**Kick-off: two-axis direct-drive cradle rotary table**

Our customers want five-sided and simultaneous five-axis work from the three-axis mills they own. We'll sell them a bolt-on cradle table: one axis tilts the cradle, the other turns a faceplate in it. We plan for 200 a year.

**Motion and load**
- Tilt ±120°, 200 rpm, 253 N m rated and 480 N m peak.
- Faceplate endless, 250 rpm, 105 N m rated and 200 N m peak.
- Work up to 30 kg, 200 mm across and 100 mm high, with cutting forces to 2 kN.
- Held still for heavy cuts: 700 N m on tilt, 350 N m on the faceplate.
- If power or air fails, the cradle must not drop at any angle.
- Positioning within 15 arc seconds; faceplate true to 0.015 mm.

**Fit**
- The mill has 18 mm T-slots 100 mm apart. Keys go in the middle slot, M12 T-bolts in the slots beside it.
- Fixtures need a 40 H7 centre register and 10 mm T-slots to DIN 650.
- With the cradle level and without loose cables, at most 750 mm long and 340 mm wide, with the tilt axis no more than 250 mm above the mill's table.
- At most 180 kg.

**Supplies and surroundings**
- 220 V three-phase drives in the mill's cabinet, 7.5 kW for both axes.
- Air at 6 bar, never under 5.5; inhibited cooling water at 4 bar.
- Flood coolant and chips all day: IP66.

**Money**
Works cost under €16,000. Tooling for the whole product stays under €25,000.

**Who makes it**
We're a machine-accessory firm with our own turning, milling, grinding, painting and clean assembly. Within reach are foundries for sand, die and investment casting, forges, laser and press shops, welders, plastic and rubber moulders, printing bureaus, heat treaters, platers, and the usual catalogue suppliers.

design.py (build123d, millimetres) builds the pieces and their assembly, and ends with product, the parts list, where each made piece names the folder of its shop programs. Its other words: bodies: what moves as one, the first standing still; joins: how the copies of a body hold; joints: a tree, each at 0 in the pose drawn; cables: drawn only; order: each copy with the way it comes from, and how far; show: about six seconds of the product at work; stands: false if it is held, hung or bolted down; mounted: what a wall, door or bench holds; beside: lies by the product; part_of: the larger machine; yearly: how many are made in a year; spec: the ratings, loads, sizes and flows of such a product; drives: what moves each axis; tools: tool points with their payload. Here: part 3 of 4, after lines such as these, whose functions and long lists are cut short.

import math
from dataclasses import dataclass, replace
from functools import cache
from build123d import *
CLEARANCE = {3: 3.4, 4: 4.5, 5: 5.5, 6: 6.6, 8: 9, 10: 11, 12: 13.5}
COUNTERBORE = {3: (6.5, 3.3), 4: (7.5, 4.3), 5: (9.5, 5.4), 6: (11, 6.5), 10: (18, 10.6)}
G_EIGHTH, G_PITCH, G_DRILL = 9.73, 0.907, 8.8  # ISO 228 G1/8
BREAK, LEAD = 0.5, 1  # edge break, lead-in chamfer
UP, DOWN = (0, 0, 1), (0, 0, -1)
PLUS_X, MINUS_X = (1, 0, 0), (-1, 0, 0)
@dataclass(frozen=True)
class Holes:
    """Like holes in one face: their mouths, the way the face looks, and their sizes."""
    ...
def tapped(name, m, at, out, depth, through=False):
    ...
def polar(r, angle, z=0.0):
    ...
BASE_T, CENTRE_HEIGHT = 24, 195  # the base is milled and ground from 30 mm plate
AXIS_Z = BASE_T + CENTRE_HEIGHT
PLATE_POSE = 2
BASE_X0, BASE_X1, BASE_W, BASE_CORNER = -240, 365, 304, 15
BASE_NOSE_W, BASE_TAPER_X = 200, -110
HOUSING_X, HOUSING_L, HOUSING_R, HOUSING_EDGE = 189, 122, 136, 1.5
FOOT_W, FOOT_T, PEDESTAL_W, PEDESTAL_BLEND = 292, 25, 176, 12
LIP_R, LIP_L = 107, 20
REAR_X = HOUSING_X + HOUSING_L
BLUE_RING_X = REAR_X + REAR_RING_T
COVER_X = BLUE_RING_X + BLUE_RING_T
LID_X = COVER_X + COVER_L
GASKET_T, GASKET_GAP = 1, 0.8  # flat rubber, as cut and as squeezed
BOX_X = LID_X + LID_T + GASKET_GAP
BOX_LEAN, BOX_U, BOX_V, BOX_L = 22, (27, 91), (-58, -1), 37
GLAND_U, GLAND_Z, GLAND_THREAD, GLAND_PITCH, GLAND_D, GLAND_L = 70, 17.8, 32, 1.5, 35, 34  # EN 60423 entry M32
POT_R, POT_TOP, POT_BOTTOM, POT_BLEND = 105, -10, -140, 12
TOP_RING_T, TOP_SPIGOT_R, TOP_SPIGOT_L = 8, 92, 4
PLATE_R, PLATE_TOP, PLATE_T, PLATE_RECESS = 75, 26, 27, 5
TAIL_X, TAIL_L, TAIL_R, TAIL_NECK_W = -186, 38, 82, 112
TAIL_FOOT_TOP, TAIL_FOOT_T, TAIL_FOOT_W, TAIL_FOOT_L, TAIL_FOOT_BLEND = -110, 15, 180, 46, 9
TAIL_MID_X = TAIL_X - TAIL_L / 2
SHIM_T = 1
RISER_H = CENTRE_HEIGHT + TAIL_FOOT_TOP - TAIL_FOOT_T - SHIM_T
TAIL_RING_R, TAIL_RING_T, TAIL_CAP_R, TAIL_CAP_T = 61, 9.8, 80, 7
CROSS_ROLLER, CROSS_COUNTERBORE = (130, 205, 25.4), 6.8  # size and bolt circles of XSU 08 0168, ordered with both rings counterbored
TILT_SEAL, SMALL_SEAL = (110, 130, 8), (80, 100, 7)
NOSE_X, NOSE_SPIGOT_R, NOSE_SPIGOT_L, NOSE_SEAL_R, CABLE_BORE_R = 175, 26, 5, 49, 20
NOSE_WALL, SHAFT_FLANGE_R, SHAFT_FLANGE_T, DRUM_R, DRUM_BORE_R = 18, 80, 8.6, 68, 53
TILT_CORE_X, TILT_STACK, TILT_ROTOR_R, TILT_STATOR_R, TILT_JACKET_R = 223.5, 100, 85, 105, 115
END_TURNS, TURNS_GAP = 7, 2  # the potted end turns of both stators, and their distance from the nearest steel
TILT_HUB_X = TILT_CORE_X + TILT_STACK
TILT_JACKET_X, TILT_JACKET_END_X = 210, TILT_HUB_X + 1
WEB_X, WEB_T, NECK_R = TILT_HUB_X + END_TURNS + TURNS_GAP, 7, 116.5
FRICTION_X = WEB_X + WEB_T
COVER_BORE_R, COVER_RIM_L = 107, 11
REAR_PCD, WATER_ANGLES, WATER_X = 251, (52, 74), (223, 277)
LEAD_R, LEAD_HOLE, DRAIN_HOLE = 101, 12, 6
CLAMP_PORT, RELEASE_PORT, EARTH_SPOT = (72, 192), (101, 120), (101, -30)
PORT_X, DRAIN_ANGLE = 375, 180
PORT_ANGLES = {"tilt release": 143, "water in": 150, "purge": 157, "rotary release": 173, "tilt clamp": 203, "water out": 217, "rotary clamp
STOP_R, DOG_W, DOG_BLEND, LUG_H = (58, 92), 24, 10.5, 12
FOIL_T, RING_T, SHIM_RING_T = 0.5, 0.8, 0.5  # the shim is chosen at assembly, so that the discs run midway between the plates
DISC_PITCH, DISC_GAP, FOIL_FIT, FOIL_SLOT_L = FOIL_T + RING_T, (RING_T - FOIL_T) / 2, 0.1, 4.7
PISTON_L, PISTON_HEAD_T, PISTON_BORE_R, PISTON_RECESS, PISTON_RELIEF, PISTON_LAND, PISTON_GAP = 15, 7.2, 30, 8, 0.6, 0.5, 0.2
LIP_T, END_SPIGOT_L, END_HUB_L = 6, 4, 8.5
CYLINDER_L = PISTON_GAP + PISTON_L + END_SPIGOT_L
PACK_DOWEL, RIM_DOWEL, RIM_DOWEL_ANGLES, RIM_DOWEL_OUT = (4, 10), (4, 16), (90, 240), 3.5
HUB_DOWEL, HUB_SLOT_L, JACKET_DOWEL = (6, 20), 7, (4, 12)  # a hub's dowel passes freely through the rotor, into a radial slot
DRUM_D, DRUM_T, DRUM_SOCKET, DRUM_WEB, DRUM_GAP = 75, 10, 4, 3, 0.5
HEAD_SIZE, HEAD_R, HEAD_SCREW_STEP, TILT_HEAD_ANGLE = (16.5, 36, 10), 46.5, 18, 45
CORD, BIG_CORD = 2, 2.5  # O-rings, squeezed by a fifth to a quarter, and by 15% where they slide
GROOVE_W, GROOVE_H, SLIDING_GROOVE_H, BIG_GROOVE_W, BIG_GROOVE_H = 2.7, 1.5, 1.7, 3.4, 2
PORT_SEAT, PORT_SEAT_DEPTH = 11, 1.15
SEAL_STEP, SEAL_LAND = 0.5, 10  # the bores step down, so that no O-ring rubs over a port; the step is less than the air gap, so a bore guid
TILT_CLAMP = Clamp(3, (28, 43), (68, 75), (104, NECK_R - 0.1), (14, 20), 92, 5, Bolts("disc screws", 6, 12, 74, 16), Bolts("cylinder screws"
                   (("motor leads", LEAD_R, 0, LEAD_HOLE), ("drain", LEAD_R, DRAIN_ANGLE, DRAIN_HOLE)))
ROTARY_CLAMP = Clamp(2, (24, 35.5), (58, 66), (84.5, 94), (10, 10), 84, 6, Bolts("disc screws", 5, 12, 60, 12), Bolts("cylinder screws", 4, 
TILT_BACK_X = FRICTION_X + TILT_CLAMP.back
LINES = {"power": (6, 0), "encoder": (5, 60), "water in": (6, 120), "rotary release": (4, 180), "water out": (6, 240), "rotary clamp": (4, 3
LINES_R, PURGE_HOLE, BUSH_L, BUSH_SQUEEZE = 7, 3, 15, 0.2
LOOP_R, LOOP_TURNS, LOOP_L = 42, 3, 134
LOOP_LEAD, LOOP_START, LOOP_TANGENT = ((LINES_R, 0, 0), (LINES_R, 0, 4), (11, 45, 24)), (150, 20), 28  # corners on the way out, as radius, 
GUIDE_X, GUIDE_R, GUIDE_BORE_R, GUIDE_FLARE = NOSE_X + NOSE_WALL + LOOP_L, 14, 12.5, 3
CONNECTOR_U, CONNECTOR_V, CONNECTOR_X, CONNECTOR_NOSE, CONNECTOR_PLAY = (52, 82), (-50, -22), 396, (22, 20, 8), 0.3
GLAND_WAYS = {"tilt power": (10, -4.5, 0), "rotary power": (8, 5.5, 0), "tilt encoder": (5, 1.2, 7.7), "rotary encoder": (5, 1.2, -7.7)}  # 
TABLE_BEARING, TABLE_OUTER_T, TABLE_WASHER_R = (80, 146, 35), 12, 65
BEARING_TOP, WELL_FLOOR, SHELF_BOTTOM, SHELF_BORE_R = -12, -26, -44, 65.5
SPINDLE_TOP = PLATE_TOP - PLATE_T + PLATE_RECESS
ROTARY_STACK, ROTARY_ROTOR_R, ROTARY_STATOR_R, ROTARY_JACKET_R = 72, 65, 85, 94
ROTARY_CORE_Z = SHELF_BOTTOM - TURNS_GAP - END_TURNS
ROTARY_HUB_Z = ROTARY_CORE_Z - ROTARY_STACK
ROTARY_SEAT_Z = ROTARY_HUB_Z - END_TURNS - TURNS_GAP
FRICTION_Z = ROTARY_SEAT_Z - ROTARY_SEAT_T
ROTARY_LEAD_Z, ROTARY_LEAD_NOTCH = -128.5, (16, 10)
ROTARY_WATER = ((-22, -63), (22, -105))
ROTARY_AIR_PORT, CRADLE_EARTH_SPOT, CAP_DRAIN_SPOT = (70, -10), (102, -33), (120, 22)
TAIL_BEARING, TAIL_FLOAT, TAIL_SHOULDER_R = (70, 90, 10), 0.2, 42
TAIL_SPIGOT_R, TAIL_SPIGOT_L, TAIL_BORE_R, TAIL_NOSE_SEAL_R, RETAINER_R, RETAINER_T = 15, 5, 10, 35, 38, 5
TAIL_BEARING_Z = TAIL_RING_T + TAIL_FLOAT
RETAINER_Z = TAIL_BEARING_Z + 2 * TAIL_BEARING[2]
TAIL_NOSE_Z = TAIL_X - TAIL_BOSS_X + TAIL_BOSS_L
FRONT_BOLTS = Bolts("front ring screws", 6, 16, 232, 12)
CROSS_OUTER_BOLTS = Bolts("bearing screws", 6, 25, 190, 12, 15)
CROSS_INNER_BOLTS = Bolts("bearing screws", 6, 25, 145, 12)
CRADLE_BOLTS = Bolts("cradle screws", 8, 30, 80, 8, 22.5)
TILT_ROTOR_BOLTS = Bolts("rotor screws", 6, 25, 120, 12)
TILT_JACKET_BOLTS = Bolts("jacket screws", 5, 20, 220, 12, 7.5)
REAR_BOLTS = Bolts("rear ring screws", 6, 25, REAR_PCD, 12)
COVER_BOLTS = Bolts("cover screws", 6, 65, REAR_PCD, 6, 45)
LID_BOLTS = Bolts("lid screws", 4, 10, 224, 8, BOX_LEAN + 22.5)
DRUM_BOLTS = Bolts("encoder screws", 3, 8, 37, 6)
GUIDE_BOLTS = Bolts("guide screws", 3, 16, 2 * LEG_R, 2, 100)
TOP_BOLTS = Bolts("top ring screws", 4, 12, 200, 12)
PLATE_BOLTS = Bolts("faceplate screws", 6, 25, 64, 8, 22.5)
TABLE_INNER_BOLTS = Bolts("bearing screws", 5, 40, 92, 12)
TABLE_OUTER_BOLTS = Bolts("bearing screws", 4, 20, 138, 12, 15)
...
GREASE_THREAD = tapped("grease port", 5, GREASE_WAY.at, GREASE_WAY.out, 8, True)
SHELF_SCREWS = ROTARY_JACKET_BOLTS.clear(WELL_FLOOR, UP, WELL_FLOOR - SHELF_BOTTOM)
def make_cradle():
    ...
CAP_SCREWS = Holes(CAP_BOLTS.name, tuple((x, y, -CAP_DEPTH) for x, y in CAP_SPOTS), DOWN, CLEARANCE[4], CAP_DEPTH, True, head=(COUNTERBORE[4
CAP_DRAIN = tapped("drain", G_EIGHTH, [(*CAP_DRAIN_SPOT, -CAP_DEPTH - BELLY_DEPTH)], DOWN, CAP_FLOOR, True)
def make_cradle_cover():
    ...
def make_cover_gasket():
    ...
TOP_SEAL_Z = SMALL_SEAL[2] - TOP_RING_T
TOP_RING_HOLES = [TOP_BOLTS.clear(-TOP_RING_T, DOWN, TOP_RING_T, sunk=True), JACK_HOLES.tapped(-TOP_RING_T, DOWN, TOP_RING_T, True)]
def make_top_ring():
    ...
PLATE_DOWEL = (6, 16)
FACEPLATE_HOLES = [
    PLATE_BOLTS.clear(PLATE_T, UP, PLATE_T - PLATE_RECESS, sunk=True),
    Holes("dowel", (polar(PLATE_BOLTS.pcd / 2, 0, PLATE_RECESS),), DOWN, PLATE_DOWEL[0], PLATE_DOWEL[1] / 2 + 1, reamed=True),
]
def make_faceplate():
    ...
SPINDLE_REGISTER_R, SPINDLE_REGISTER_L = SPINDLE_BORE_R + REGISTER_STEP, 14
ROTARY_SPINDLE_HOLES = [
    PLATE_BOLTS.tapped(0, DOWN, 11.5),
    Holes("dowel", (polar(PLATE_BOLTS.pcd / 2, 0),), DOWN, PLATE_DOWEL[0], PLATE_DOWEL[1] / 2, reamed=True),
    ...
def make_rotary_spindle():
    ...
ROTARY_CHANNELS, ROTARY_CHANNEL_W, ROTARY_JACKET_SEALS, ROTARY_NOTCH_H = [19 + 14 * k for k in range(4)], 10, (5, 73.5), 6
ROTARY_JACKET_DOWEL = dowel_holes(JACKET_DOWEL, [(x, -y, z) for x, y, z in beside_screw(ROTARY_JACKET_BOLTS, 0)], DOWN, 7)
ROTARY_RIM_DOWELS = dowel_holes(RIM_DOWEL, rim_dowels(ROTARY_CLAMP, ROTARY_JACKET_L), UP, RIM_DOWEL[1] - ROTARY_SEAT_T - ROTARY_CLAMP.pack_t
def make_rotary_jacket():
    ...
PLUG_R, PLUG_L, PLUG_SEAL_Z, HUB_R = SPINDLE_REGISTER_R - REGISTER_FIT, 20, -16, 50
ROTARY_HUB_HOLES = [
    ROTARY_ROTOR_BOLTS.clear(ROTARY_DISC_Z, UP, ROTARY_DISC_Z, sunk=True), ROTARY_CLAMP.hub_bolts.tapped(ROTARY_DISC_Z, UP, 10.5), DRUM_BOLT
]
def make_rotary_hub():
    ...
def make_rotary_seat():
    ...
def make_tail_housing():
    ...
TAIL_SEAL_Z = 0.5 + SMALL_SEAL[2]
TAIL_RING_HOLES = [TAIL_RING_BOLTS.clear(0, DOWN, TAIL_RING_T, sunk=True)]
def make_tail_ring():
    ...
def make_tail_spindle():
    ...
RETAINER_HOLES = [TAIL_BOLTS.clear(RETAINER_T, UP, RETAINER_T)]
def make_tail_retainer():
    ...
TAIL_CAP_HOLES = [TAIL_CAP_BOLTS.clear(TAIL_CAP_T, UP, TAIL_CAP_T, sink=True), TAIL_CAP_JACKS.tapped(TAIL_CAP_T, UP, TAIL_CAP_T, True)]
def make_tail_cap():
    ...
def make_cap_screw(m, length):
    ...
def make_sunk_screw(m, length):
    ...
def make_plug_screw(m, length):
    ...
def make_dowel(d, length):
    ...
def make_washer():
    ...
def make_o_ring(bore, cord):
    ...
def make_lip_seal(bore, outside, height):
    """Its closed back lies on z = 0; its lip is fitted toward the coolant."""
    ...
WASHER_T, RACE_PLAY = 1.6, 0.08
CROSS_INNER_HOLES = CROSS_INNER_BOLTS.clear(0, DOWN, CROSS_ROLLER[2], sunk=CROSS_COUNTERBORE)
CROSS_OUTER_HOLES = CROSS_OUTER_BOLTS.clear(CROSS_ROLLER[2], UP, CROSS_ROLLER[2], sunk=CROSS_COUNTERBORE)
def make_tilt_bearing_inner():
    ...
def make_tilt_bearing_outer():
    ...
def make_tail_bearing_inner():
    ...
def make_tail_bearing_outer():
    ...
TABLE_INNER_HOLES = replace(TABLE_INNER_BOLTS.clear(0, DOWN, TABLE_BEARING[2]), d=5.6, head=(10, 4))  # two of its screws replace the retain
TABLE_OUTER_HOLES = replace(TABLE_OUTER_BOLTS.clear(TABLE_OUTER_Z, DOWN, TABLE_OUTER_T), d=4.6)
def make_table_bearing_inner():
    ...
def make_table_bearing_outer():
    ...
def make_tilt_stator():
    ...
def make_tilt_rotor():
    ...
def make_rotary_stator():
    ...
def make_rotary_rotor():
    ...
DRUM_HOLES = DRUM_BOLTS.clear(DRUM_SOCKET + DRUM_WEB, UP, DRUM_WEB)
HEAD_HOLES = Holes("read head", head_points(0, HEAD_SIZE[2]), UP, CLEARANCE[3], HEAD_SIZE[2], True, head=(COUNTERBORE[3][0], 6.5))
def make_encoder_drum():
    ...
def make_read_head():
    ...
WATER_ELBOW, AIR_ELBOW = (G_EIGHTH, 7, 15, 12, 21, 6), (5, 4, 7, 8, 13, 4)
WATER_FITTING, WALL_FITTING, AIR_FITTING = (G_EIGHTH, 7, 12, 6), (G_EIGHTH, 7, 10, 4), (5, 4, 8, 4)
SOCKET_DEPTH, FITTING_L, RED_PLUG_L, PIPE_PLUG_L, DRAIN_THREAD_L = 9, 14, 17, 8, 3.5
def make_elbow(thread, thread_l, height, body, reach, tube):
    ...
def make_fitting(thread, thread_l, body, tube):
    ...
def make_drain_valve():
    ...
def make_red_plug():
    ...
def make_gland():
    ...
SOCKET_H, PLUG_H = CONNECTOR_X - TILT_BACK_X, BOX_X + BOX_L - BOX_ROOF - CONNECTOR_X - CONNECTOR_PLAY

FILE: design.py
SOCKET_HOLES = Holes("socket screws", tuple((u, v, SOCKET_H) for u, v in CONNECTOR_SPOTS), UP, CLEARANCE[3], SOCKET_H, True, head=(COUNTERBORE[3][0], SOCKET_H - 3.5))
PLUG_THREADS = tapped("plug screws", 3, [(u, v, PLUG_H) for u, v in CONNECTOR_SPOTS], UP, 7)


def connector_half(height, nose_z, play, mode, holes):
    """The socket with its nose, or the plug with the recess for it; one cut corner keys them."""
    with BuildPart() as half:
        with BuildSketch():
            with Locations((middle(CONNECTOR_U), middle(CONNECTOR_V))):
                RectangleRounded(width(CONNECTOR_U), width(CONNECTOR_V), 2)
        extrude(amount=height)
        with BuildSketch(Plane.XY.offset(nose_z)) as nose:
            with Locations((middle(CONNECTOR_U), middle(CONNECTOR_V))):
                Rectangle(CONNECTOR_NOSE[0] + 2 * play, CONNECTOR_NOSE[1] + 2 * play)
            chamfer(nose.vertices().sort_by_distance((0, CONNECTOR_V[0], 0))[0], 4)
        extrude(amount=CONNECTOR_NOSE[2], mode=mode)
        drill(holes)
    return half.part


def make_connector_socket():
    with BuildPart() as socket:
        add(connector_half(SOCKET_H, SOCKET_H, 0, Mode.ADD, SOCKET_HOLES))
        with Locations(*SOCKET_HOLES.at):
            Cylinder(SOCKET_HOLES.head[0] / 2, CONNECTOR_NOSE[2], align=(Align.CENTER, Align.CENTER, Align.MIN), mode=Mode.SUBTRACT)
    return socket.part


def make_connector_plug():
    return connector_half(PLUG_H, 0, CONNECTOR_PLAY, Mode.SUBTRACT, PLUG_THREADS)


EYE_THREAD, EYE_SHANK, EYE_COLLAR, EYE_BORE, EYE_OUTSIDE, EYE_HEIGHT, EYE_WASHER = 12, 20.5, 30, 30, 54, 53, (13, 30, 6)  # DIN 580 and DIN 7349


def make_eyebolt():
    """Its collar bears on z = 0."""
    with BuildPart() as eyebolt:
        revolve(half_section([(0, -EYE_SHANK), (EYE_THREAD / 2, -EYE_SHANK, LEAD), (EYE_THREAD / 2, 0), (EYE_COLLAR / 2, 0), (EYE_COLLAR / 2, 4), (EYE_COLLAR / 4, 9), (0, 9)]), Axis.Z)
        with Locations(Plane.XZ.offset(0).shift_origin((0, 0, EYE_HEIGHT - EYE_OUTSIDE / 2 + 1.5))):
            Torus((EYE_OUTSIDE + EYE_BORE) / 4, (EYE_OUTSIDE - EYE_BORE) / 4)
    return eyebolt.part


def make_eyebolt_washer():
    return flat_ring(EYE_WASHER[0] / 2, EYE_WASHER[1] / 2, EYE_WASHER[2])


LUG_T, LUG_L, LUG_BARREL, LOCK_WASHER_T = 0.8, 16, 4.6, 0.6


def make_earth_lug():
    with BuildPart() as lug:
        with BuildSketch():
            Circle(5)
            Rectangle(LUG_L - 6, LUG_BARREL - 1, align=(Align.MIN, Align.CENTER))
            Circle(2.65, mode=Mode.SUBTRACT)
        extrude(amount=LUG_T)
        with BuildSketch(Plane((LUG_L, 0, LUG_BARREL / 2 + 0.1), z_dir=MINUS_X)):
            Circle(LUG_BARREL / 2)
        extrude(amount=7)
    return lug.part


def make_lock_washer():
    return flat_ring(2.65, 5, LOCK_WASHER_T)


def make_bush(r):
    """A split rubber insert, which its bore squeezes on to the six lines; purge air passes through its middle."""
    holes = [Holes(name, (polar(LINES_R, angle, BUSH_L),), UP, d, BUSH_L, True) for name, (d, angle) in LINES.items()]
    return turned([(PURGE_HOLE / 2, 0), (r + BUSH_SQUEEZE, 0, LEAD), (r + BUSH_SQUEEZE, BUSH_L, LEAD), (PURGE_HOLE / 2, BUSH_L)], *holes)


FERRULE, POWER_PLUG, SIGNAL_PLUG = (32, 30), (26, 62), (20, 48)


def make_cable_end(d, length):
    """A round plug or sleeve, with its cable at z = 0."""
    return turned([(0, 0), (d / 2 - 3, 0, LEAD), (d / 2 - 1.5, length / 4), (d / 2 - 1.5, 0.6 * length), (d / 2, 0.6 * length, BREAK), (d / 2, length, LEAD), (d / 2 - 3, length), (d / 2 - 3, length - 4), (0, length - 4)])


# ---------------------------------------------------------------- places
def tilt(x):
    return Plane((x, 0, AXIS_Z), x_dir=UP, z_dir=PLUS_X).location


def pot(z):
    return Plane((0, 0, AXIS_Z + z), x_dir=PLUS_X, z_dir=DOWN).location


def spindle(z):
    return pot(z) * Rot(0, 0, -PLATE_POSE)


def tail(z):
    return Plane((TAIL_X - z, 0, AXIS_Z), x_dir=UP, z_dir=MINUS_X).location


def up(z):
    return Pos(0, 0, z)


def seats(frame, holes, down=0.0):
    """Where the screw heads of these holes bear."""
    return [frame * place for place in holes.places(holes.head[1] + down)]


FLIP = Rot(180, 0, 0)
CRADLE = up(AXIS_Z)
RISER = Pos(TAIL_MID_X, 0, BASE_T)
CRADLE_COVER = up(AXIS_Z + POT_BOTTOM - GASKET_GAP)
FACEPLATE_AT = up(AXIS_Z + PLATE_TOP - PLATE_T) * Rot(0, 0, PLATE_POSE)
LID = tilt(LID_X) * Rot(0, 0, BOX_LEAN)
BOX = tilt(BOX_X) * Rot(0, 0, BOX_LEAN)
CLAMPS = (TILT_CLAMP, ROTARY_CLAMP)
SEATS, PACKS = (tilt(FRICTION_X), pot(FRICTION_Z)), (tilt(FRICTION_X), spindle(FRICTION_Z))  # each clamp's seat, as it stands and as its hub turns
CYLINDERS = [seat * up(clamp.pack_t) for clamp, seat in zip(CLAMPS, SEATS)]
PISTONS, END_PLATES = [place * up(PISTON_GAP) for place in CYLINDERS], [place * up(CYLINDER_L) for place in CYLINDERS]
DRUMS = [pack * up(clamp.back + DRUM_GAP) for clamp, pack in zip(CLAMPS, PACKS)]
HEADS = [seat * up(clamp.back) * Rot(0, 0, angle) for clamp, seat, angle in zip(CLAMPS, SEATS, (TILT_HEAD_ANGLE, 0))]
BUFFERS = [tilt(HOUSING_X + LUG_Z + LUG_H / 2) * turn for turn in (Location(), FLIP)]
ELBOWS = [tilt(LID_X) * Rot(0, 0, a) * Pos(REAR_PCD / 2, 0, 0) * Rot(0, 0, turn) for a, turn in zip(WATER_ANGLES, (-90, 90))]
SOCKET, PLUG = [tilt(x) * Rot(0, 0, BOX_LEAN) for x in (TILT_BACK_X, CONNECTOR_X + CONNECTOR_PLAY)]
GLAND = BOX * Plane(GLAND_HOLE.at[0], x_dir=PLUS_X, z_dir=GLAND_HOLE.out).location
WATERS, AIRS, PORT_TURN_R = ("water in", "water out"), ("tilt clamp", "tilt release", "rotary clamp", "rotary release"), 84
WALL_FITTINGS = {name: tilt(PORT_X) * Plane(polar(NECK_R - BREAK, angle), z_dir=polar(-1, angle)).location for name, angle in PORT_ANGLES.items()}
ARM_FITTINGS = seats(CRADLE, ARM_WATER_PORTS)
SIDE_FITTING = seats(CYLINDERS[1], SIDE_PORT)[0]
AIR_ELBOWS = [END_PLATES[0] * Plane(port.at[0], x_dir=Vector(polar(PORT_TURN_R, PORT_ANGLES[name], TILT_CLAMP.flange_t)) - Vector(port.at[0]), z_dir=UP).location for name, port in zip(AIRS, TILT_AIR_PORTS)]
AIR_ELBOWS.append(END_PLATES[1] * Pos(END_AIR_PORT.at[0]))
EARTHS = [END_PLATES[0] * Pos(END_EARTH.at[0]) * Rot(0, 0, BOX_LEAN + 90), pot(POT_BOTTOM) * Pos(CRADLE_EARTH_SPOT[0], -CRADLE_EARTH_SPOT[1])]
PORT_SEALS = [place for frame, holes in ((tilt(REAR_X), REAR_RING_PORTS), (tilt(BLUE_RING_X), BLUE_RING_PORTS), (tilt(COVER_X), COVER_WATER), (CYLINDERS[0], RELEASE_WAY))
              for place in seats(frame, holes, -PORT_SEAT_DEPTH / 2)]
SPARES_X, SPARES_Y, EYE_LEAN, EYE_LIFT = (150, 215), -262, 11.3, 15.5  # the eyebolts come loose with the table, and lie beside it
EYEBOLT_PLACES = [Pos(x, SPARES_Y, EYE_LIFT) * Rot(90 + EYE_LEAN, 0, 0) for x in SPARES_X]


def layers(k, frames, z):
    """One place in each layer of clamp k's pack."""
    return [frames[k] * up(z + n * DISC_PITCH) for n in range(CLAMPS[k].discs)]


def driven(frame, holes, depth=None):
    """Where a dowel stands in its hole."""
    return seats(frame, holes, depth or holes.depth)


O_RINGS = {
    "Tilt jacket inner O-ring": (2 * (TILT_JACKET_R - SEAL_STEP - BIG_GROOVE_H), BIG_CORD),
    "Tilt jacket outer O-ring": (2 * (TILT_JACKET_R - BIG_GROOVE_H), BIG_CORD),
    "Rotary jacket inner O-ring": (2 * (ROTARY_JACKET_R - SEAL_STEP - BIG_GROOVE_H), BIG_CORD),
    "Rotary jacket outer O-ring": (2 * (ROTARY_JACKET_R - BIG_GROOVE_H), BIG_CORD),
    "Tilt piston O-ring": (2 * (TILT_CLAMP.head_r - CORD), CORD),
    "Rotary piston O-ring": (2 * (ROTARY_CLAMP.head_r - CORD), CORD),
    "Piston bore O-ring": (2 * PISTON_BORE_R, CORD),
    "Cylinder lip O-ring": (2 * TILT_CLAMP.band[1], CORD),
    "Rotary lip O-ring": (2 * ROTARY_CLAMP.band[1], CORD),
    "Tilt end plate O-ring": (2 * TILT_CLAMP.head_r, CORD),
    "Rear cover O-ring": (2 * NECK_R, CORD),
    "Rear lid O-ring": (2 * COVER_BORE_R, CORD),
    "Port O-ring": (PORT_SEAT - 3, 1.5),
    "Front ring O-ring": (2 * LIP_R, CORD),
    "Rear ring O-ring": (2 * TILT_JACKET_R, CORD),
    "Shaft nose O-ring": (2 * NOSE_SEAL_R - CORD, CORD),
    "Tail nose O-ring": (2 * TAIL_NOSE_SEAL_R - CORD, CORD),
    "Tail ring O-ring": (TAIL_BEARING[1], CORD),
    "Top ring O-ring": (2 * TOP_SPIGOT_R, CORD),
    "End plate O-ring": (2 * ROTARY_CLAMP.head_r, CORD),
    "Hub O-ring": (2 * (SPINDLE_REGISTER_R - GROOVE_H), CORD),
    "Tail cap O-ring": (2 * TAIL_SHOULDER_R, CORD),
}

CONDUIT_D, CONDUIT_Y, CONDUIT_END_X, COIL_Y, COIL_X = 27, 170, 190, 189, (-290, 470)
COILS = {"tilt power": (9, 214, 190), "rotary power": (20, 233, 258), "tilt encoder": (0, 197, 135), "rotary encoder": (29, 250, 326)}  # lane, y and x of its plug
CORE_D, EARTH_D, BEND = 3.4, 3, 3.1  # no bend is tighter than BEND diameters


def lying(x, y, d):
    return Plane((x, y, d / 2), x_dir=UP, z_dir=PLUS_X).location


FERRULE_AT = lying(CONDUIT_END_X, CONDUIT_Y, FERRULE[0])
PLUGS = [lying(x, y, (POWER_PLUG if "power" in name else SIGNAL_PLUG)[0]) for name, (_, y, x) in COILS.items()]


if __name__ == "__main__":
    def cap(bolts):
        return make_cap_screw(bolts.m, bolts.length)

    o_ring = {name: make_o_ring(*size) for name, size in O_RINGS.items()}
    buffer, earth_lug, lock_washer, spring = make_stop_buffer(), make_earth_lug(), make_lock_washer(), make_clamp_spring()
    discs, disc_rings, plates, plate_rings = [[make(clamp) for clamp in CLAMPS] for make in (make_brake_disc, make_disc_ring, make_brake_plate, make_plate_ring)]
    drum, head, small_seal, washer = make_encoder_drum(), make_read_head(), make_lip_seal(*SMALL_SEAL), make_washer()
    elbow, air_elbow, red_plug, pipe_plug, drain = make_elbow(*WATER_ELBOW), make_elbow(*AIR_ELBOW), make_red_plug(), make_plug_screw(G_EIGHTH, PIPE_PLUG_L), make_drain_valve()
    water_fitting, wall_fitting, eyebolt, eye_washer = make_fitting(*WATER_FITTING), make_fitting(*WALL_FITTING), make_eyebolt(), make_eyebolt_washer()
    tail_inner, tail_outer = make_tail_bearing_inner(), make_tail_bearing_outer()
    power_plug, signal_plug = make_cable_end(*POWER_PLUG), make_cable_end(*SIGNAL_PLUG)
    dowel, small_screw = make_dowel(DOWEL_D, DOWEL_L), cap(DRUM_BOLTS)
    tail_feet = [RISER * Pos(x, y, RISER_H + SHIM_T + TAIL_FOOT_T) for x, y in TAIL_SPOTS]

    assembly = Compound(children=[
        Location() * make_base(),  # Base-1
        *[place * dowel for place in seats(Location(), BASE_HOLES[1], DOWEL_L / 2)],  # Base dowel
        RISER * make_tail_riser(),  # Tail riser-1
        *[place * make_cap_screw(10, 30) for place in seats(Location(), BASE_HOLES[2])],  # Riser screw
        RISER * up(RISER_H) * make_tail_shim(),  # Tail shim-1
        tilt(HOUSING_X) * make_tilt_housing(),  # Tilt housing-1
        *[place * make_cap_screw(12, 45) for place in seats(up(FOOT_T), BASE_HOLES[0])],  # Foot screw
        *[seats(tilt(HOUSING_X), hole, 0.3)[0] * make_plug_screw(5, 5) for hole in CROSS_THREADS],  # Cross hole plug
        tilt(HOUSING_X + GROOVE_W / 2) * o_ring["Front ring O-ring"],  # Front ring O-ring-1
        tilt(HOUSING_X) * make_front_ring(),  # Front ring-1
        *[place * cap(FRONT_BOLTS) for place in seats(tilt(HOUSING_X), FRONT_RING_HOLES[0])],  # Front ring screw
        tilt(HOUSING_X + SEAL_BACK) * FLIP * make_lip_seal(*TILT_SEAL),  # Tilt shaft seal-1
        *[place * buffer for place in BUFFERS],  # Stop buffer
        seats(tilt(HOUSING_X), FRONT_GREASE, 0.3)[0] * make_plug_screw(6, 6),  # Tilt grease plug-1
        tilt(HOUSING_X) * make_tilt_bearing_outer(),  # Tilt bearing outer ring-1
        tilt(HOUSING_X) * make_tilt_bearing_inner(),  # Tilt bearing inner ring-1

        *[place * cap(CROSS_OUTER_BOLTS) for place in seats(tilt(HOUSING_X), CROSS_OUTER_HOLES)],  # Tilt outer ring screw
        *[place * cap(CROSS_INNER_BOLTS) for place in seats(tilt(HOUSING_X), CROSS_INNER_HOLES)],  # Tilt inner ring screw
        tilt(NOSE_X) * make_tilt_shaft(),  # Tilt shaft-1
        tilt(NOSE_X - GROOVE_H / 2) * o_ring["Shaft nose O-ring"],  # Shaft nose O-ring-1
        seats(tilt(NOSE_X), TILT_SHAFT_HOLES[1], DOWEL_L / 2)[0] * dowel,  # Cradle dowel-1
        *[place * cap(CRADLE_BOLTS) for place in seats(tilt(NOSE_X), CRADLE_BOLTS.clear(NOSE_WALL, UP, NOSE_WALL))],  # Cradle screw
        tilt(TILT_CORE_X) * make_tilt_rotor(),  # Tilt rotor-1
        tilt(TILT_CORE_X) * make_tilt_stator(),  # Tilt stator-1
        tilt(TILT_JACKET_X) * make_tilt_jacket(),  # Tilt cooling jacket-1
        tilt(TILT_JACKET_X + TILT_JACKET_SEALS[0]) * o_ring["Tilt jacket inner O-ring"],  # Tilt jacket inner O-ring-1
        tilt(TILT_JACKET_X + TILT_JACKET_SEALS[1]) * o_ring["Tilt jacket outer O-ring"],  # Tilt jacket outer O-ring-1
        tilt(REAR_X + GROOVE_W / 2) * o_ring["Rear ring O-ring"],  # Rear ring O-ring-1
        tilt(REAR_X) * make_rear_ring(),  # Rear ring-1
        *[place * cap(REAR_BOLTS) for place in seats(tilt(REAR_X), REAR_SCREWS)],  # Rear ring screw
        *[place * cap(TILT_JACKET_BOLTS) for place in seats(tilt(REAR_X), TILT_JACKET_SCREWS)],  # Tilt jacket screw
        *[place * make_dowel(*JACKET_DOWEL) for place in driven(tilt(TILT_JACKET_X), TILT_JACKET_HOLES[1]) + driven(pot(SHELF_BOTTOM), ROTARY_JACKET_DOWEL)],  # Jacket dowel
        *[place * make_dowel(*RIM_DOWEL) for place in driven(tilt(REAR_X), TILT_RIM_DOWELS) + driven(pot(SHELF_BOTTOM), ROTARY_RIM_DOWELS)],  # Cylinder dowel
        *[place * o_ring["Port O-ring"] for place in PORT_SEALS],  # Port O-ring
        tilt(TILT_HUB_X) * make_tilt_hub(),  # Tilt disc hub-1
        *[place * cap(TILT_ROTOR_BOLTS) for place in seats(tilt(TILT_HUB_X), TILT_HUB_HOLES[0])],  # Tilt rotor screw
        *[place * make_dowel(*HUB_DOWEL) for place in driven(tilt(NOSE_X), TILT_SHAFT_HOLES[-1]) + driven(spindle(SPINDLE_TOP), ROTARY_SPINDLE_HOLES[-1])],  # Hub dowel
        *[place * make_dowel(*PACK_DOWEL) for place in driven(tilt(TILT_HUB_X), TILT_HUB_HOLES[3]) + driven(spindle(ROTARY_HUB_Z), ROTARY_HUB_HOLES[3])],  # Disc dowel
        PACKS[0] * up(DISC_GAP - SHIM_RING_T) * make_disc_shim(TILT_CLAMP),  # Tilt disc shim-1
        PACKS[1] * up(DISC_GAP - SHIM_RING_T) * make_disc_shim(ROTARY_CLAMP),  # Rotary disc shim-1
        *[place * discs[0] for place in layers(0, PACKS, DISC_GAP)],  # Tilt brake disc
        *[place * discs[1] for place in layers(1, PACKS, DISC_GAP)],  # Rotary brake disc
        *[place * disc_rings[0] for place in layers(0, PACKS, DISC_GAP + FOIL_T)],  # Tilt disc ring
        *[place * disc_rings[1] for place in layers(1, PACKS, DISC_GAP + FOIL_T)],  # Rotary disc ring
        *[place * plate_rings[0] for place in layers(0, SEATS, 0)],  # Tilt plate ring
        *[place * plate_rings[1] for place in layers(1, SEATS, 0)],  # Rotary plate ring
        *[place * plates[0] for place in layers(0, SEATS, RING_T)],  # Tilt brake plate
        *[place * plates[1] for place in layers(1, SEATS, RING_T)],  # Rotary brake plate
        *[PACKS[0] * Pos(p) * cap(TILT_CLAMP.hub_bolts) for p in TILT_CLAMP.hub_bolts.at(DISC_GAP + TILT_CLAMP.pack_t)],  # Tilt disc screw with thread lock
        *[PACKS[1] * Pos(p) * cap(ROTARY_CLAMP.hub_bolts) for p in ROTARY_CLAMP.hub_bolts.at(DISC_GAP + ROTARY_CLAMP.pack_t)],  # Rotary disc screw with thread lock
        CYLINDERS[0] * make_tilt_cylinder(),  # Tilt brake cylinder-1
        CYLINDERS[1] * make_rotary_cylinder(),  # Rotary brake cylinder-1
        CYLINDERS[0] * up(LIP_T / 2) * o_ring["Cylinder lip O-ring"],  # Cylinder lip O-ring-1
        CYLINDERS[1] * up(LIP_T / 2) * o_ring["Rotary lip O-ring"],  # Rotary lip O-ring-1
        PISTONS[0] * make_brake_piston(TILT_CLAMP),  # Tilt brake piston-1
        PISTONS[1] * make_brake_piston(ROTARY_CLAMP),  # Rotary brake piston-1
        PISTONS[0] * up(PISTON_SEAL_Z) * o_ring["Tilt piston O-ring"],  # Tilt piston O-ring-1
        PISTONS[1] * up(PISTON_SEAL_Z) * o_ring["Rotary piston O-ring"],  # Rotary piston O-ring-1
        *[place * up(PISTON_SEAL_Z) * o_ring["Piston bore O-ring"] for place in PISTONS],  # Piston bore O-ring
        *[place * spring for clamp, piston in zip(CLAMPS, PISTONS) for place in driven(piston, spring_pockets(clamp))],  # Clamp spring
        END_PLATES[0] * up(-GROOVE_W / 2) * o_ring["Tilt end plate O-ring"],  # Tilt end plate O-ring-1
        END_PLATES[1] * up(-GROOVE_W / 2) * o_ring["End plate O-ring"],  # End plate O-ring-1
        END_PLATES[0] * make_tilt_end_plate(),  # Tilt end plate-1
        END_PLATES[1] * make_end_plate(),  # Brake end plate-1
        *[driven(plate, PISTON_PIN)[0] * make_dowel(*PACK_DOWEL) for plate in END_PLATES],  # Piston pin
        *[place * cap(clamp.cage_bolts) for clamp, plate in zip(CLAMPS, END_PLATES) for place in seats(plate, end_screws(clamp)[1])],  # Cage screw
        *[place * cap(TILT_CLAMP.rim_bolts) for place in seats(END_PLATES[0], TILT_END_HOLES[0])],  # Tilt cylinder screw
        *[place * cap(ROTARY_CLAMP.rim_bolts) for place in seats(END_PLATES[1], END_PLATE_HOLES[0])],  # Cylinder screw
        *[place * air_elbow for place in AIR_ELBOWS],  # Air elbow
        SIDE_FITTING * make_fitting(*AIR_FITTING),  # Air fitting-1
        tilt(BLUE_RING_X) * make_clamp_housing_ring(),  # Clamp housing ring-1
        *[tilt(x) * o_ring["Rear cover O-ring"] for x in (BLUE_RING_X + GROOVE_W / 2, COVER_X - GROOVE_H / 2)],  # Rear cover O-ring
        tilt(COVER_X) * make_rear_cover(),  # Rear cover-1
        *[place * cap(COVER_BOLTS) for place in seats(tilt(COVER_X), COVER_SCREWS)],  # Rear cover screw
        *[place * water_fitting for place in ARM_FITTINGS + [WALL_FITTINGS[name] for name in WATERS]],  # Water fitting
        *[WALL_FITTINGS[name] * wall_fitting for name in AIRS],  # Wall air fitting
        *[seats(tilt(COVER_X), WALL_PORTS[name], 0.3)[0] * pipe_plug for name in PORT_ANGLES],  # Port plug
        *[place * drain for place in seats(tilt(COVER_X), WALL_PORTS["drain"]) + seats(CRADLE_COVER, CAP_DRAIN)],  # Drain valve
        *[place * lock_washer for place in EARTHS],  # Earth lock washer
        *[place * up(LOCK_WASHER_T) * earth_lug for place in EARTHS],  # Earth lug
        *[place * up(LOCK_WASHER_T + LUG_T) * make_cap_screw(5, 8) for place in EARTHS],  # Earth screw
        *[place * elbow for place in ELBOWS],  # Water elbow
        *[place * Pos(WATER_ELBOW[4], 0, WATER_ELBOW[2]) * Rot(0, 90, 0) * red_plug for place in ELBOWS],  # Blanking plug
        *[place * drum for place in DRUMS],  # Encoder drum
        *[place * small_screw for top in DRUMS for place in seats(top, DRUM_HOLES)],  # Encoder drum screw
        *[place * head for place in HEADS],  # Encoder read head
        *[place * small_screw for top in HEADS for place in seats(top, HEAD_HOLES)],  # Read head screw
        tilt(NOSE_X + NOSE_WALL - BUSH_L) * make_bush(CABLE_BORE_R),  # Cable bush-1
        tilt(GUIDE_X) * make_bush(GUIDE_BORE_R),  # Guide bush-1
        tilt(TILT_BACK_X) * make_cable_guide(),  # Cable guide-1
        *[place * cap(GUIDE_BOLTS) for place in seats(tilt(TILT_BACK_X), GUIDE_SCREWS)],  # Guide screw
        SOCKET * make_connector_socket(),  # Connector socket-1
        PLUG * make_connector_plug(),  # Connector plug-1
        *[place * small_screw for place in seats(SOCKET, SOCKET_HOLES) + seats(BOX, ROOF_HOLES)],  # Connector screw
        tilt(LID_X - GROOVE_W / 2) * o_ring["Rear lid O-ring"],  # Rear lid O-ring-1
        LID * make_rear_lid(),  # Rear lid-1
        *[place * make_sunk_screw(LID_BOLTS.m, LID_BOLTS.length) for place in seats(LID, LID_SCREWS)],  # Lid screw
        BOX * up(-(GASKET_GAP + GASKET_T) / 2) * make_box_gasket(),  # Box gasket-1
        BOX * make_terminal_box(),  # Terminal box-1
        *[place * small_screw for place in seats(BOX, BOX_HOLES)],  # Box screw
        GLAND * make_gland(),  # Cable gland-1
        CRADLE * make_cradle(),  # Cradle-1
        *[place * pipe_plug for place in seats(CRADLE, ARM_PLUGS)],  # Arm plug
        seats(CRADLE, GREASE_THREAD, 0.3)[0] * make_plug_screw(5, 5),  # Rotary grease plug-1
        pot(BEARING_TOP) * make_table_bearing_outer(),  # Table bearing outer ring-1
        spindle(BEARING_TOP) * make_table_bearing_inner(),  # Table bearing inner ring-1
        *[place * cap(TABLE_OUTER_BOLTS) for place in seats(pot(BEARING_TOP), TABLE_OUTER_HOLES)],  # Table outer ring screw
        *[place * cap(TABLE_INNER_BOLTS) for place in seats(spindle(BEARING_TOP), TABLE_INNER_HOLES)],  # Table inner ring screw
        spindle(SPINDLE_TOP) * make_rotary_spindle(),  # Rotary spindle-1
        spindle(ROTARY_CORE_Z) * make_rotary_rotor(),  # Rotary rotor-1
        pot(ROTARY_CORE_Z) * make_rotary_stator(),  # Rotary stator-1
        pot(SHELF_BOTTOM) * make_rotary_jacket(),  # Rotary cooling jacket-1
        pot(SHELF_BOTTOM - ROTARY_JACKET_SEALS[0]) * o_ring["Rotary jacket inner O-ring"],  # Rotary jacket inner O-ring-1
        pot(SHELF_BOTTOM - ROTARY_JACKET_SEALS[1]) * o_ring["Rotary jacket outer O-ring"],  # Rotary jacket outer O-ring-1
        *[place * cap(ROTARY_JACKET_BOLTS) for place in seats(CRADLE, SHELF_SCREWS)],  # Rotary jacket screw
        spindle(ROTARY_HUB_Z) * make_rotary_hub(),  # Rotary disc hub-1
        spindle(ROTARY_HUB_Z - PLUG_SEAL_Z) * o_ring["Hub O-ring"],  # Hub O-ring-1
        *[place * cap(ROTARY_ROTOR_BOLTS) for place in seats(spindle(ROTARY_HUB_Z), ROTARY_HUB_HOLES[0])],  # Rotary rotor screw
        pot(ROTARY_SEAT_Z) * make_rotary_seat(),  # Rotary brake seat-1
        CRADLE_COVER * up((GASKET_GAP - GASKET_T) / 2) * make_cover_gasket(),  # Cover gasket-1
        CRADLE_COVER * make_cradle_cover(),  # Cradle cover-1
        *[place * cap(CAP_BOLTS) for place in seats(CRADLE_COVER, CAP_SCREWS)],  # Cradle cover screw
        pot(POT_TOP - GROOVE_W / 2) * o_ring["Top ring O-ring"],  # Top ring O-ring-1
        pot(POT_TOP) * make_top_ring(),  # Top ring-1
        *[place * cap(TOP_BOLTS) for place in seats(pot(POT_TOP), TOP_RING_HOLES[0])],  # Top ring screw
        *[place * FLIP * small_seal for place in (pot(POT_TOP - TOP_SEAL_Z), tail(TAIL_SEAL_Z))],  # Spindle seal
        seats(spindle(SPINDLE_TOP), ROTARY_SPINDLE_HOLES[1], PLATE_DOWEL[1] / 2)[0] * make_dowel(*PLATE_DOWEL),  # Faceplate dowel-1
        FACEPLATE_AT * make_faceplate(),  # Faceplate-1
        *[place * cap(PLATE_BOLTS) for place in seats(FACEPLATE_AT, FACEPLATE_HOLES[0])],  # Faceplate screw
        tail(0) * make_tail_housing(),  # Tail housing-1
        *[place * washer for place in tail_feet],  # Tail washer
        *[place * up(WASHER_T) * make_cap_screw(8, 30) for place in tail_feet],  # Tail foot screw
        *[tail(TAIL_BEARING_Z + k * TAIL_BEARING[2]) * tail_outer for k in range(2)],  # Tail bearing outer ring
        *[tail(TAIL_BEARING_Z + k * TAIL_BEARING[2]) * tail_inner for k in range(2)],  # Tail bearing inner ring
        tail(TAIL_RING_T + GROOVE_H / 2) * o_ring["Tail ring O-ring"],  # Tail ring O-ring-1
        tail(0) * make_tail_ring(),  # Tail seal ring-1
        *[place * cap(TAIL_RING_BOLTS) for place in seats(tail(0), TAIL_RING_HOLES[0])],  # Tail ring screw
        tail(TAIL_NOSE_Z - GROOVE_H / 2) * o_ring["Tail nose O-ring"],  # Tail nose O-ring-1
        tail(TAIL_NOSE_Z) * make_tail_spindle(),  # Tail spindle-1
        tail(RETAINER_Z) * make_tail_retainer(),  # Tail retainer-1
        *[place * cap(TAIL_BOLTS) for place in seats(tail(RETAINER_Z), RETAINER_HOLES[0])],  # Tail spindle screw
        tail(TAIL_L - GROOVE_W / 2) * o_ring["Tail cap O-ring"],  # Tail cap O-ring-1
        tail(TAIL_L) * make_tail_cap(),  # Tail cap-1
        *[place * make_sunk_screw(TAIL_CAP_BOLTS.m, TAIL_CAP_BOLTS.length) for place in seats(tail(TAIL_L), TAIL_CAP_HOLES[0])],  # Tail cap screw
        FERRULE_AT * make_cable_end(*FERRULE),  # Conduit ferrule-1
        *[place * power_plug for place in PLUGS[:2]],  # Power plug
        *[place * signal_plug for place in PLUGS[2:]],  # Encoder plug
        *[place * eyebolt for place in EYEBOLT_PLACES],  # Eyebolt
        *[Pos(x - 2 * width(SPARES_X), SPARES_Y) * eye_washer for x in SPARES_X],  # Eyebolt washer
    ])


# ---------------------------------------------------------------- cables and tubes
def spot(frame, *point):
    return (frame * Pos(*point)).position


def way_point(body, point, way):
    return [body, [round(v, 2) for v in point], [round(v, 4) for v in way]]


def route(body, corners, radius):
    """Points and directions along straight runs from corner to corner, joined by bends of that radius."""
    corners = [Vector(c) for c in corners]
    ways = [(b - a).normalized() for a, b in zip(corners, corners[1:])]
    points = [(corners[0], ways[0])]
    for corner, a, b in zip(corners[1:], ways, ways[1:]):
        half = math.radians(a.get_angle(b)) / 2
        lead = radius * math.tan(half)
        points += [(corner - a * lead, a), (corner + (b - a).normalized() * radius * (1 / math.cos(half) - 1), (a + b).normalized()), (corner + b * lead, b)]
    points.append((corners[-1], ways[-1]))
    kept = [p for p, after in zip(points, [*points[1:], None]) if after is None or (after[0] - p[0]).length > 1.5]
    return [way_point(body, *p) for p in kept]


def beside(corners, offset):
    """The corners of a run that keeps its place in a bundle."""
    corners, offset = [Vector(c) for c in corners], Vector(offset)
    ways = [(b - a).normalized() for a, b in zip(corners, corners[1:])]
    out = [corners[0] + offset]
    for corner, a, b in zip(corners[1:], ways, ways[1:]):
        slip = offset.dot(b) / (1 + a.dot(b))
        out.append(corner + offset - a * slip)
        offset -= (a + b) * slip
    return [*out, corners[-1] + offset]


def in_box(u, v, x):
    return spot(BOX, u, v, x - BOX_X)


def in_cradle(*points):
    return [spot(CRADLE, *p) for p in points]


def about_tilt(r, angle, x):
    return spot(tilt(x), *polar(r, angle))


def line(d, finish, corners, body="frame"):
    return {"d": d, "finish": finish, "through": route(body, corners, BEND * d)}


def axial(point, x):
    return Vector(x, point.Y, point.Z)


def service_loop(d, angle):
    """From the bush in the shaft's nose out to the coil, round it, and back into the guide."""
    x0, (first, lead), sweep = NOSE_X + NOSE_WALL, LOOP_START, 360 * LOOP_TURNS
    rise = (LOOP_L - 2 * lead) / (sweep - 2 * first)

    def on_coil(turned):
        way = about_tilt(math.radians(LOOP_R), angle + turned + 90, rise) - about_tilt(0, 0, 0)
        return about_tilt(LOOP_R, angle + turned, x0 + lead + rise * (turned - first)), way.normalized()

    (start, ahead), (end, onward) = on_coil(first), on_coil(sweep - first)
    out = [*[about_tilt(r, angle + turned, x0 + x) for r, turned, x in LOOP_LEAD], start - ahead * LOOP_TANGENT, start]
    back = [end, end + onward * LOOP_TANGENT, *[about_tilt(r, angle - turned, x0 + LOOP_L - x) for r, turned, x in LOOP_LEAD[::-1]]]
    turns = [way_point("cradle", *on_coil(turned)) for turned in range(first + 30, sweep - first, 30)]
    return route("cradle", out, LOOP_BEND) + turns + route("cradle", back, LOOP_BEND)


def lane(name, spread=0.0):
    """A line's two corners on its way from the drive arm to the shaft's bush, and its end there."""
    trunk = [(NOSE_X + NOSE_WALL - BUSH_L, 0, 0), (SLOPE_X, 0, 0), (LANE_X, 0, (LANE_X - SLOPE_X) * math.tan(math.radians(SLOPE_ANGLE))), (LANE_X, 0, POT_BOTTOM)]
    bush, slope, knee, _ = beside(in_cradle(*trunk), about_tilt(LINES_R, LINES[name][1], 0) - about_tilt(0, 0, 0))
    return [knee + Vector(0, spread, 0), slope, bush]


def from_cradle(name, finish, start, rear, spread=0.0):
    """From its start to the foot of its lane, up the drive arm, through the service loop and the guide, and on behind the encoder."""
    (d, angle), climb = LINES[name], lane(name, spread)
    guide = [about_tilt(LINES_R, angle, x) for x in (TILT_BACK_X, FAN_X)]
    return {"d": d, "finish": finish, "through": route("cradle", [*start, axial(start[-1], climb[0].X), *climb], BEND * d) + service_loop(d, angle) + route("frame", guide + rear, BEND * d)}


def elbow_mouth(place):
    return spot(place, AIR_ELBOW[4] - SOCKET_DEPTH / 2, 0, AIR_ELBOW[2])


def fitting_mouth(place):
    return spot(place, 0, 0, FITTING_L - SOCKET_DEPTH / 2)


def to_port(name):
    fan = [about_tilt(FAN_R, LINES[name][1], FAN_X)] if name in LINES else []
    return [*fan, about_tilt(PORT_TURN_R, PORT_ANGLES[name], PORT_X), fitting_mouth(WALL_FITTINGS[name])]


def stator_core(finish, du, dv, x):
    """One core of the tilt stator, through the clamp's lead hole to the socket."""
    u, v, _ = Vector(polar(LEAD_R, -BOX_LEAN)) + Vector(du, dv)
    return line(CORE_D, finish, [in_box(u, v, TILT_HUB_X + END_TURNS), in_box(u, v, x), in_box(CONNECTOR_U[1], v, x)])


def coil(name, finish):
    (d, *offset), (lane_y, y, x) = GLAND_WAYS[name], COILS[name]
    start, plug_z = spot(FERRULE_AT, *offset, FERRULE[1] - 4), (POWER_PLUG if "power" in name else SIGNAL_PLUG)[0] / 2
    side, z = COIL_Y + lane_y, d / 2
    corners = [start, start + Vector(60 - lane_y, 0, 0), (BASE_X1 - 40, side + 2, z), (COIL_X[1] + lane_y, side + 2, z), (COIL_X[1] + lane_y, -side - 12, z), (BASE_TAPER_X, -side, z),
               (COIL_X[0] - lane_y, -side + 60, z), (COIL_X[0] - lane_y, side - 60, z), (BASE_TAPER_X - 30, y, plug_z), (x, y, plug_z)]
    return {"d": d, "finish": finish, "through": route("frame", corners, 90 + lane_y)}


ORANGE, GREEN, EARTH, WATER, AIR, BRAID = "#f0641e rubber", "#3f8f2a rubber", "#a6c81e plastic", "light grey plastic", "black plastic", "stainless steel"
COLOURS = {name: ORANGE if "power" in name else GREEN for name in GLAND_WAYS}
LANE_X, SLOPE_X, SLOPE_ANGLE, WATER_SPREAD, FAN_X, FAN_R, LOOP_BEND = 143, 166, 42, 4, LID_X - 3.6, 50, BEND * LINES["power"][0]
HEAD_LEADS = [[spot(place, HEAD_R, side * (HEAD_SIZE[1] / 2 + run), HEAD_SIZE[2] / 2) for run in (0, 16)] for place, side in zip(HEADS, (-1, 1))]
HEAD_TURN = (BOX.inverse() * Pos(HEAD_LEADS[0][1])).position
GLAND_END, GLAND_WAY = spot(GLAND, 0, 0, GLAND_L), GLAND.z_axis.direction
CONDUIT_Z = CONDUIT_D / 2
LUG_ENDS = [[spot(place, LUG_L + run, 0, LOCK_WASHER_T + LUG_BARREL / 2) for run in (run_out, 0)] for place, run_out in zip(EARTHS, (polar(EARTH_SPOT[0], BOX_LEAN - EARTH_SPOT[1])[1] + CONNECTOR_V[0] - LUG_L, 10))]
STATOR_SIDE = ROTARY_STATOR_R - TURNS_GAP

# Supply: both servo drives with their fuses and contactor, the clamp valves, the chiller and the stop button stand in the mill's cabinet.
#   tilt drive, 220 V three-phase, 17.5 A, 35 A peak: orange screened 4 x 2.5 mm2, M23 plug, to the connector; four single cores from there to the tilt stator
#   rotary drive, 220 V three-phase, 8.5 A, 17 A peak: orange screened 4 x 1 mm2, M23 plug, to the connector; four ETFE cores in a sleeve from there to the rotary stator
#   encoder input of each drive, 5 V 0.25 A: a green cable with an M17 plug to the connector, and a plug-in lead from there to each read head
#   thermistor input of each drive: a pair in the green cable, which goes on from the connector beside the stator's cores, too thin to draw
#   clamp valves, 6 bar, switched by the drives' brake outputs: G1/8 ports under the rear cover, and 4 mm tubes to clamp and release of each axis
#   purge air, 0.2 bar, dry: a G1/8 port under the rear cover; it fills both motor rooms and bleeds out under the lip seals, and a valve at the bottom of each room drains it
#   chiller, water with a corrosion inhibitor: two G1/8 ports and 6 mm tubes for the rotary jacket, and the two elbows on the rear cover for the tilt jacket
#   The stop button slows both drives and vents both release lines, so that the springs clamp, and then removes torque; a loss of power or air clamps too.
#   Each power cable's earth core goes to the connector and on to its stator; green-yellow leads join these to the earth screws on the tilt end plate and the cradle.
#   Both lugs lie on bare steel or iron, on a serrated washer. Bare machined faces and steel screws bond housing, base and rings; the covers' threads and screw seats are masked.
#   The connector's plug is fixed in the terminal box, so that box, conduit and cables come off as one.
# The four cables run unbroken through the conduit, but are drawn only up to it
CABLES = [
    *[stator_core("black plastic", -0.9, dv, TILT_BACK_X + 11) for dv in (-3.5, 0, 3.5)], stator_core(EARTH, 2.2, 1.8, TILT_BACK_X + 15),
    line(LINES["encoder"][0], GREEN, [*HEAD_LEADS[0], in_box(HEAD_TURN.X, CONNECTOR_V[1], HEAD_LEADS[0][0].X)]),
    *[line(AIR_ELBOW[5], AIR, [elbow_mouth(place), *to_port(name)]) for name, place in zip(AIRS[:2], AIR_ELBOWS)],
    from_cradle("power", ORANGE, in_cradle((STATOR_SIDE, 0, ROTARY_LEAD_Z)), [about_tilt(32, 0, FAN_X), *[in_box(CONNECTOR_U[0] - run, -31, FAN_X) for run in (10, 0)]]),
    from_cradle("encoder", GREEN, [*HEAD_LEADS[1], axial(HEAD_LEADS[1][1], 88), axial(HEAD_LEADS[1][1], 112) + Vector(0, 24, 0)],
                [about_tilt(32, LINES["encoder"][1], FAN_X), *[in_box(middle(CONNECTOR_U), CONNECTOR_V[1] + run, FAN_X) for run in (32, 0)]]),
    from_cradle("rotary clamp", AIR, [elbow_mouth(AIR_ELBOWS[2])], to_port("rotary clamp")),
    from_cradle("rotary release", AIR, [fitting_mouth(SIDE_FITTING)], to_port("rotary release")),
    *[from_cradle(name, WATER, [fitting_mouth(place)], to_port(name), math.copysign(WATER_SPREAD, y)) for name, place, (y, _) in zip(WATERS, ARM_FITTINGS, ROTARY_WATER)],
    line(EARTH_D, EARTH, LUG_ENDS[0]),
    line(EARTH_D, EARTH, [*in_cradle(*[(x, -6, ROTARY_LEAD_Z) for x in (STATOR_SIDE, LUG_ENDS[1][0].X)]), *LUG_ENDS[1]], "cradle"),
    *[line(d, COLOURS[name], [spot(GLAND, x, y, z) for z in (CONNECTOR_V[1] - BOX_V[1], GLAND_L)]) for name, (d, x, y) in GLAND_WAYS.items()],
    line(CONDUIT_D, BRAID, [
        GLAND_END, GLAND_END + GLAND_WAY * 44, (GLAND_END.X + 6, -CONDUIT_Y - 2, CONDUIT_Z), (BASE_TAPER_X - 4, -CONDUIT_Y, CONDUIT_Z), (COIL_X[0] + 22, -CONDUIT_Y + 58, CONDUIT_Z),
        (COIL_X[0] + 22, CONDUIT_Y - 58, CONDUIT_Z), (BASE_TAPER_X - 4, CONDUIT_Y, CONDUIT_Z), FERRULE_AT.position]),
    *[coil(name, colour) for name, colour in COLOURS.items()],
]


# ---------------------------------------------------------------- the product
def each(name, count, first=1):
    return [f"{name}-{first + k}" for k in range(getattr(count, "count", count))]


def put(copies, way=None, travel=0):
    step = {"put": [copies] if isinstance(copies, str) else copies}
    return {**step, "from": way, "travel": travel} if way else step


def male(d, pitch, length):
    return [{"male": True, "d": d, "pitch": pitch, "from": [0, 0, 0], "to": [0, 0, -length]}]


def unit(name, finish, material, grams, **more):
    return {"bought": name, "finish": finish, "material": material, "grams": grams, **more}


WHITE, BLUE, DARK, BRIGHT = "#f1efe8 paint", "#0a55e6 anodised aluminium", "#262c36 paint", "steel"
IRON, STEEL, ALLOY, MILD, STRIP, LIGHT = "cast iron", "steel C45", "alloy steel 42CrMo4", "mild steel S235", "spring steel", "aluminium 6061-T6"
URETHANE, NYLON = "TPU", "PA12"
FOILS = ("brake disc", "disc ring", "plate ring", "brake plate")
AXES = ("Tilt", "Rotary")
MADE = {
    "Base": (MILD, DARK), "Tail riser": (IRON, DARK), "Tail shim": (MILD, BRIGHT), "Tilt housing": (IRON, WHITE), "Front ring": (STEEL, BRIGHT), "Stop buffer": (URETHANE, "black rubber"),
    "Tilt shaft": (ALLOY, BRIGHT), "Tilt cooling jacket": (LIGHT, "aluminium"), "Rear ring": (STEEL, BRIGHT), "Tilt disc hub": (STEEL, BRIGHT),
    **{f"{axis} {name}": (STRIP, BRIGHT) for axis in AXES for name in (*FOILS, "disc shim")},
    "Tilt brake piston": (STEEL, BRIGHT), "Rotary brake piston": (STEEL, BRIGHT), "Clamp spring": (STRIP, "blackened steel"), "Tilt brake cylinder": (LIGHT, "aluminium"), "Tilt end plate": (STEEL, BRIGHT),
    "Clamp housing ring": (LIGHT, BLUE), "Rear cover": (LIGHT, BLUE), "Cable guide": (NYLON, "white plastic"),
    "Rear lid": (LIGHT, BLUE), "Box gasket": ("rubber NBR", "black rubber"), "Terminal box": (LIGHT, BLUE), "Cradle": (IRON, WHITE), "Rotary spindle": (ALLOY, BRIGHT),
    "Rotary cooling jacket": (LIGHT, "aluminium"), "Rotary disc hub": (STEEL, BRIGHT), "Rotary brake seat": (STEEL, BRIGHT), "Rotary brake cylinder": (STEEL, BRIGHT), "Brake end plate": (STEEL, BRIGHT),
    "Cover gasket": ("rubber NBR", "black rubber"), "Cradle cover": (LIGHT, BLUE), "Top ring": (STEEL, BRIGHT), "Faceplate": (ALLOY, BRIGHT), "Tail housing": (IRON, WHITE),
    "Tail seal ring": (STEEL, BRIGHT), "Tail spindle": (ALLOY, BRIGHT), "Tail retainer": (STEEL, BRIGHT), "Tail cap": (LIGHT, BLUE),
}
CAP_SCREWED = {
    "Front ring screw": FRONT_BOLTS, "Tilt outer ring screw": CROSS_OUTER_BOLTS, "Tilt inner ring screw": CROSS_INNER_BOLTS, "Cradle screw": CRADLE_BOLTS, "Rear ring screw": REAR_BOLTS,
    "Tilt jacket screw": TILT_JACKET_BOLTS, "Tilt rotor screw": TILT_ROTOR_BOLTS, "Rear cover screw": COVER_BOLTS, "Encoder drum screw": DRUM_BOLTS,
    "Tilt disc screw with thread lock": TILT_CLAMP.hub_bolts, "Rotary disc screw with thread lock": ROTARY_CLAMP.hub_bolts, "Tilt cylinder screw": TILT_CLAMP.rim_bolts, "Cage screw": TILT_CLAMP.cage_bolts,
    "Guide screw": GUIDE_BOLTS, "Connector screw": DRUM_BOLTS, "Read head screw": DRUM_BOLTS, "Box screw": DRUM_BOLTS, "Table outer ring screw": TABLE_OUTER_BOLTS, "Table inner ring screw": TABLE_INNER_BOLTS,
    "Rotary jacket screw": ROTARY_JACKET_BOLTS, "Rotary rotor screw": ROTARY_ROTOR_BOLTS, "Cylinder screw": ROTARY_CLAMP.rim_bolts, "Cradle cover screw": CAP_BOLTS, "Top ring screw": TOP_BOLTS,
    "Faceplate screw": PLATE_BOLTS, "Tail ring screw": TAIL_RING_BOLTS, "Tail spindle screw": TAIL_BOLTS,
}
DOWELS = {"Base dowel": (DOWEL_D, DOWEL_L), "Cradle dowel": (DOWEL_D, DOWEL_L), "Faceplate dowel": PLATE_DOWEL, "Jacket dowel": JACKET_DOWEL, "Cylinder dowel": RIM_DOWEL, "Hub dowel": HUB_DOWEL, "Disc dowel": PACK_DOWEL, "Piston pin": PACK_DOWEL}
# Box screws, the connector's two in the box's roof, tail spindle screws and all plugs go in with thread sealant, as their holes pass through a wall.
# The other screws on the cradle and the table take thread lock; those that carry a clamp's torque are of class 12.9.
STANDARD = {
    **{name: f"ISO4762 M{bolts.m}x{bolts.length}" for name, bolts in CAP_SCREWED.items()},
    **{name: "ISO2338 {}x{}".format(*size) for name, size in DOWELS.items()},
    "Riser screw": "ISO4762 M10x30", "Foot screw": "ISO4762 M12x45", "Tail foot screw": "ISO4762 M8x30", "Tail washer": "ISO7089 M8", "Earth screw": "ISO4762 M5x8",
    "Lid screw": f"ISO10642 M{LID_BOLTS.m}x{LID_BOLTS.length}", "Tail cap screw": f"ISO10642 M{TAIL_CAP_BOLTS.m}x{TAIL_CAP_BOLTS.length}",
    "Cross hole plug": "ISO4026 M5x5", "Tilt grease plug": "ISO4026 M6x6", "Rotary grease plug": "ISO4026 M5x5",
}
CROSS_NAME = "crossed roller bearing {} x {} x {}, preloaded, with mounting holes".format(*CROSS_ROLLER)
TABLE_NAME = "axial-radial roller table bearing YRT80, {} x {} x {}".format(*TABLE_BEARING)
TAIL_NAME = "angular contact ball bearing 71814, {} x {} x {}".format(*TAIL_BEARING)
TILT_MOTOR = f"frameless torque motor {2 * TILT_STATOR_R} x {TILT_STACK}, 44 poles, water-cooled, 220 V 17.5 A, 253 N m rated, 480 N m peak, with thermistors"
ROTARY_MOTOR = f"frameless torque motor {2 * ROTARY_STATOR_R} x {ROTARY_STACK}, 44 poles, water-cooled, 220 V 8.5 A, 105 N m rated, 200 N m peak, with thermistors"
CONNECTOR = "of a keyed hybrid docking connector, 6 poles and earth 400 V 40 A, 16 screened signal poles"
RACE, SEAL = "bearing steel 100Cr6", "rubber FKM"
BOUGHT = {
    "Tilt bearing outer ring": unit(CROSS_NAME, BRIGHT, RACE, 2000),
    "Tilt bearing inner ring": unit(CROSS_NAME, BRIGHT, RACE, 1350),
    "Table bearing outer ring": unit(TABLE_NAME, BRIGHT, RACE, 680),
    "Table bearing inner ring": unit(TABLE_NAME, BRIGHT, RACE, 1720),
    "Tail bearing outer ring": unit(TAIL_NAME, BRIGHT, RACE, 75),
    "Tail bearing inner ring": unit(TAIL_NAME, BRIGHT, RACE, 60),
    "Tilt stator": unit(TILT_MOTOR, "copper", "electrical steel M270-35A", 9000),
    "Tilt rotor": unit(TILT_MOTOR, "nickel", STEEL, 6500),
    "Rotary stator": unit(ROTARY_MOTOR, "copper", "electrical steel M270-35A", 5200),
    "Rotary rotor": unit(ROTARY_MOTOR, "nickel", STEEL, 2700),
    "Encoder drum": unit("absolute angle encoder scale drum 75 mm, 26 bit, taper mount", "chrome", "stainless steel 304", 230),
    "Encoder read head": unit("absolute angle encoder read head, 26 bit, 5 V, with a keyed plug-in lead", "black plastic", LIGHT, 18),
    "Tilt shaft seal": unit("rotary shaft lip seal {} x {} x {}, FKM".format(*TILT_SEAL), "brown rubber", SEAL, 45),
    "Spindle seal": unit("rotary shaft lip seal {} x {} x {}, FKM".format(*SMALL_SEAL), "brown rubber", SEAL, 30),
    "Water elbow": unit("push-in elbow fitting R1/8 for 6 mm tube", "white plastic", "acetal (POM)", 14, threads=male(G_EIGHTH, G_PITCH, WATER_ELBOW[1])),
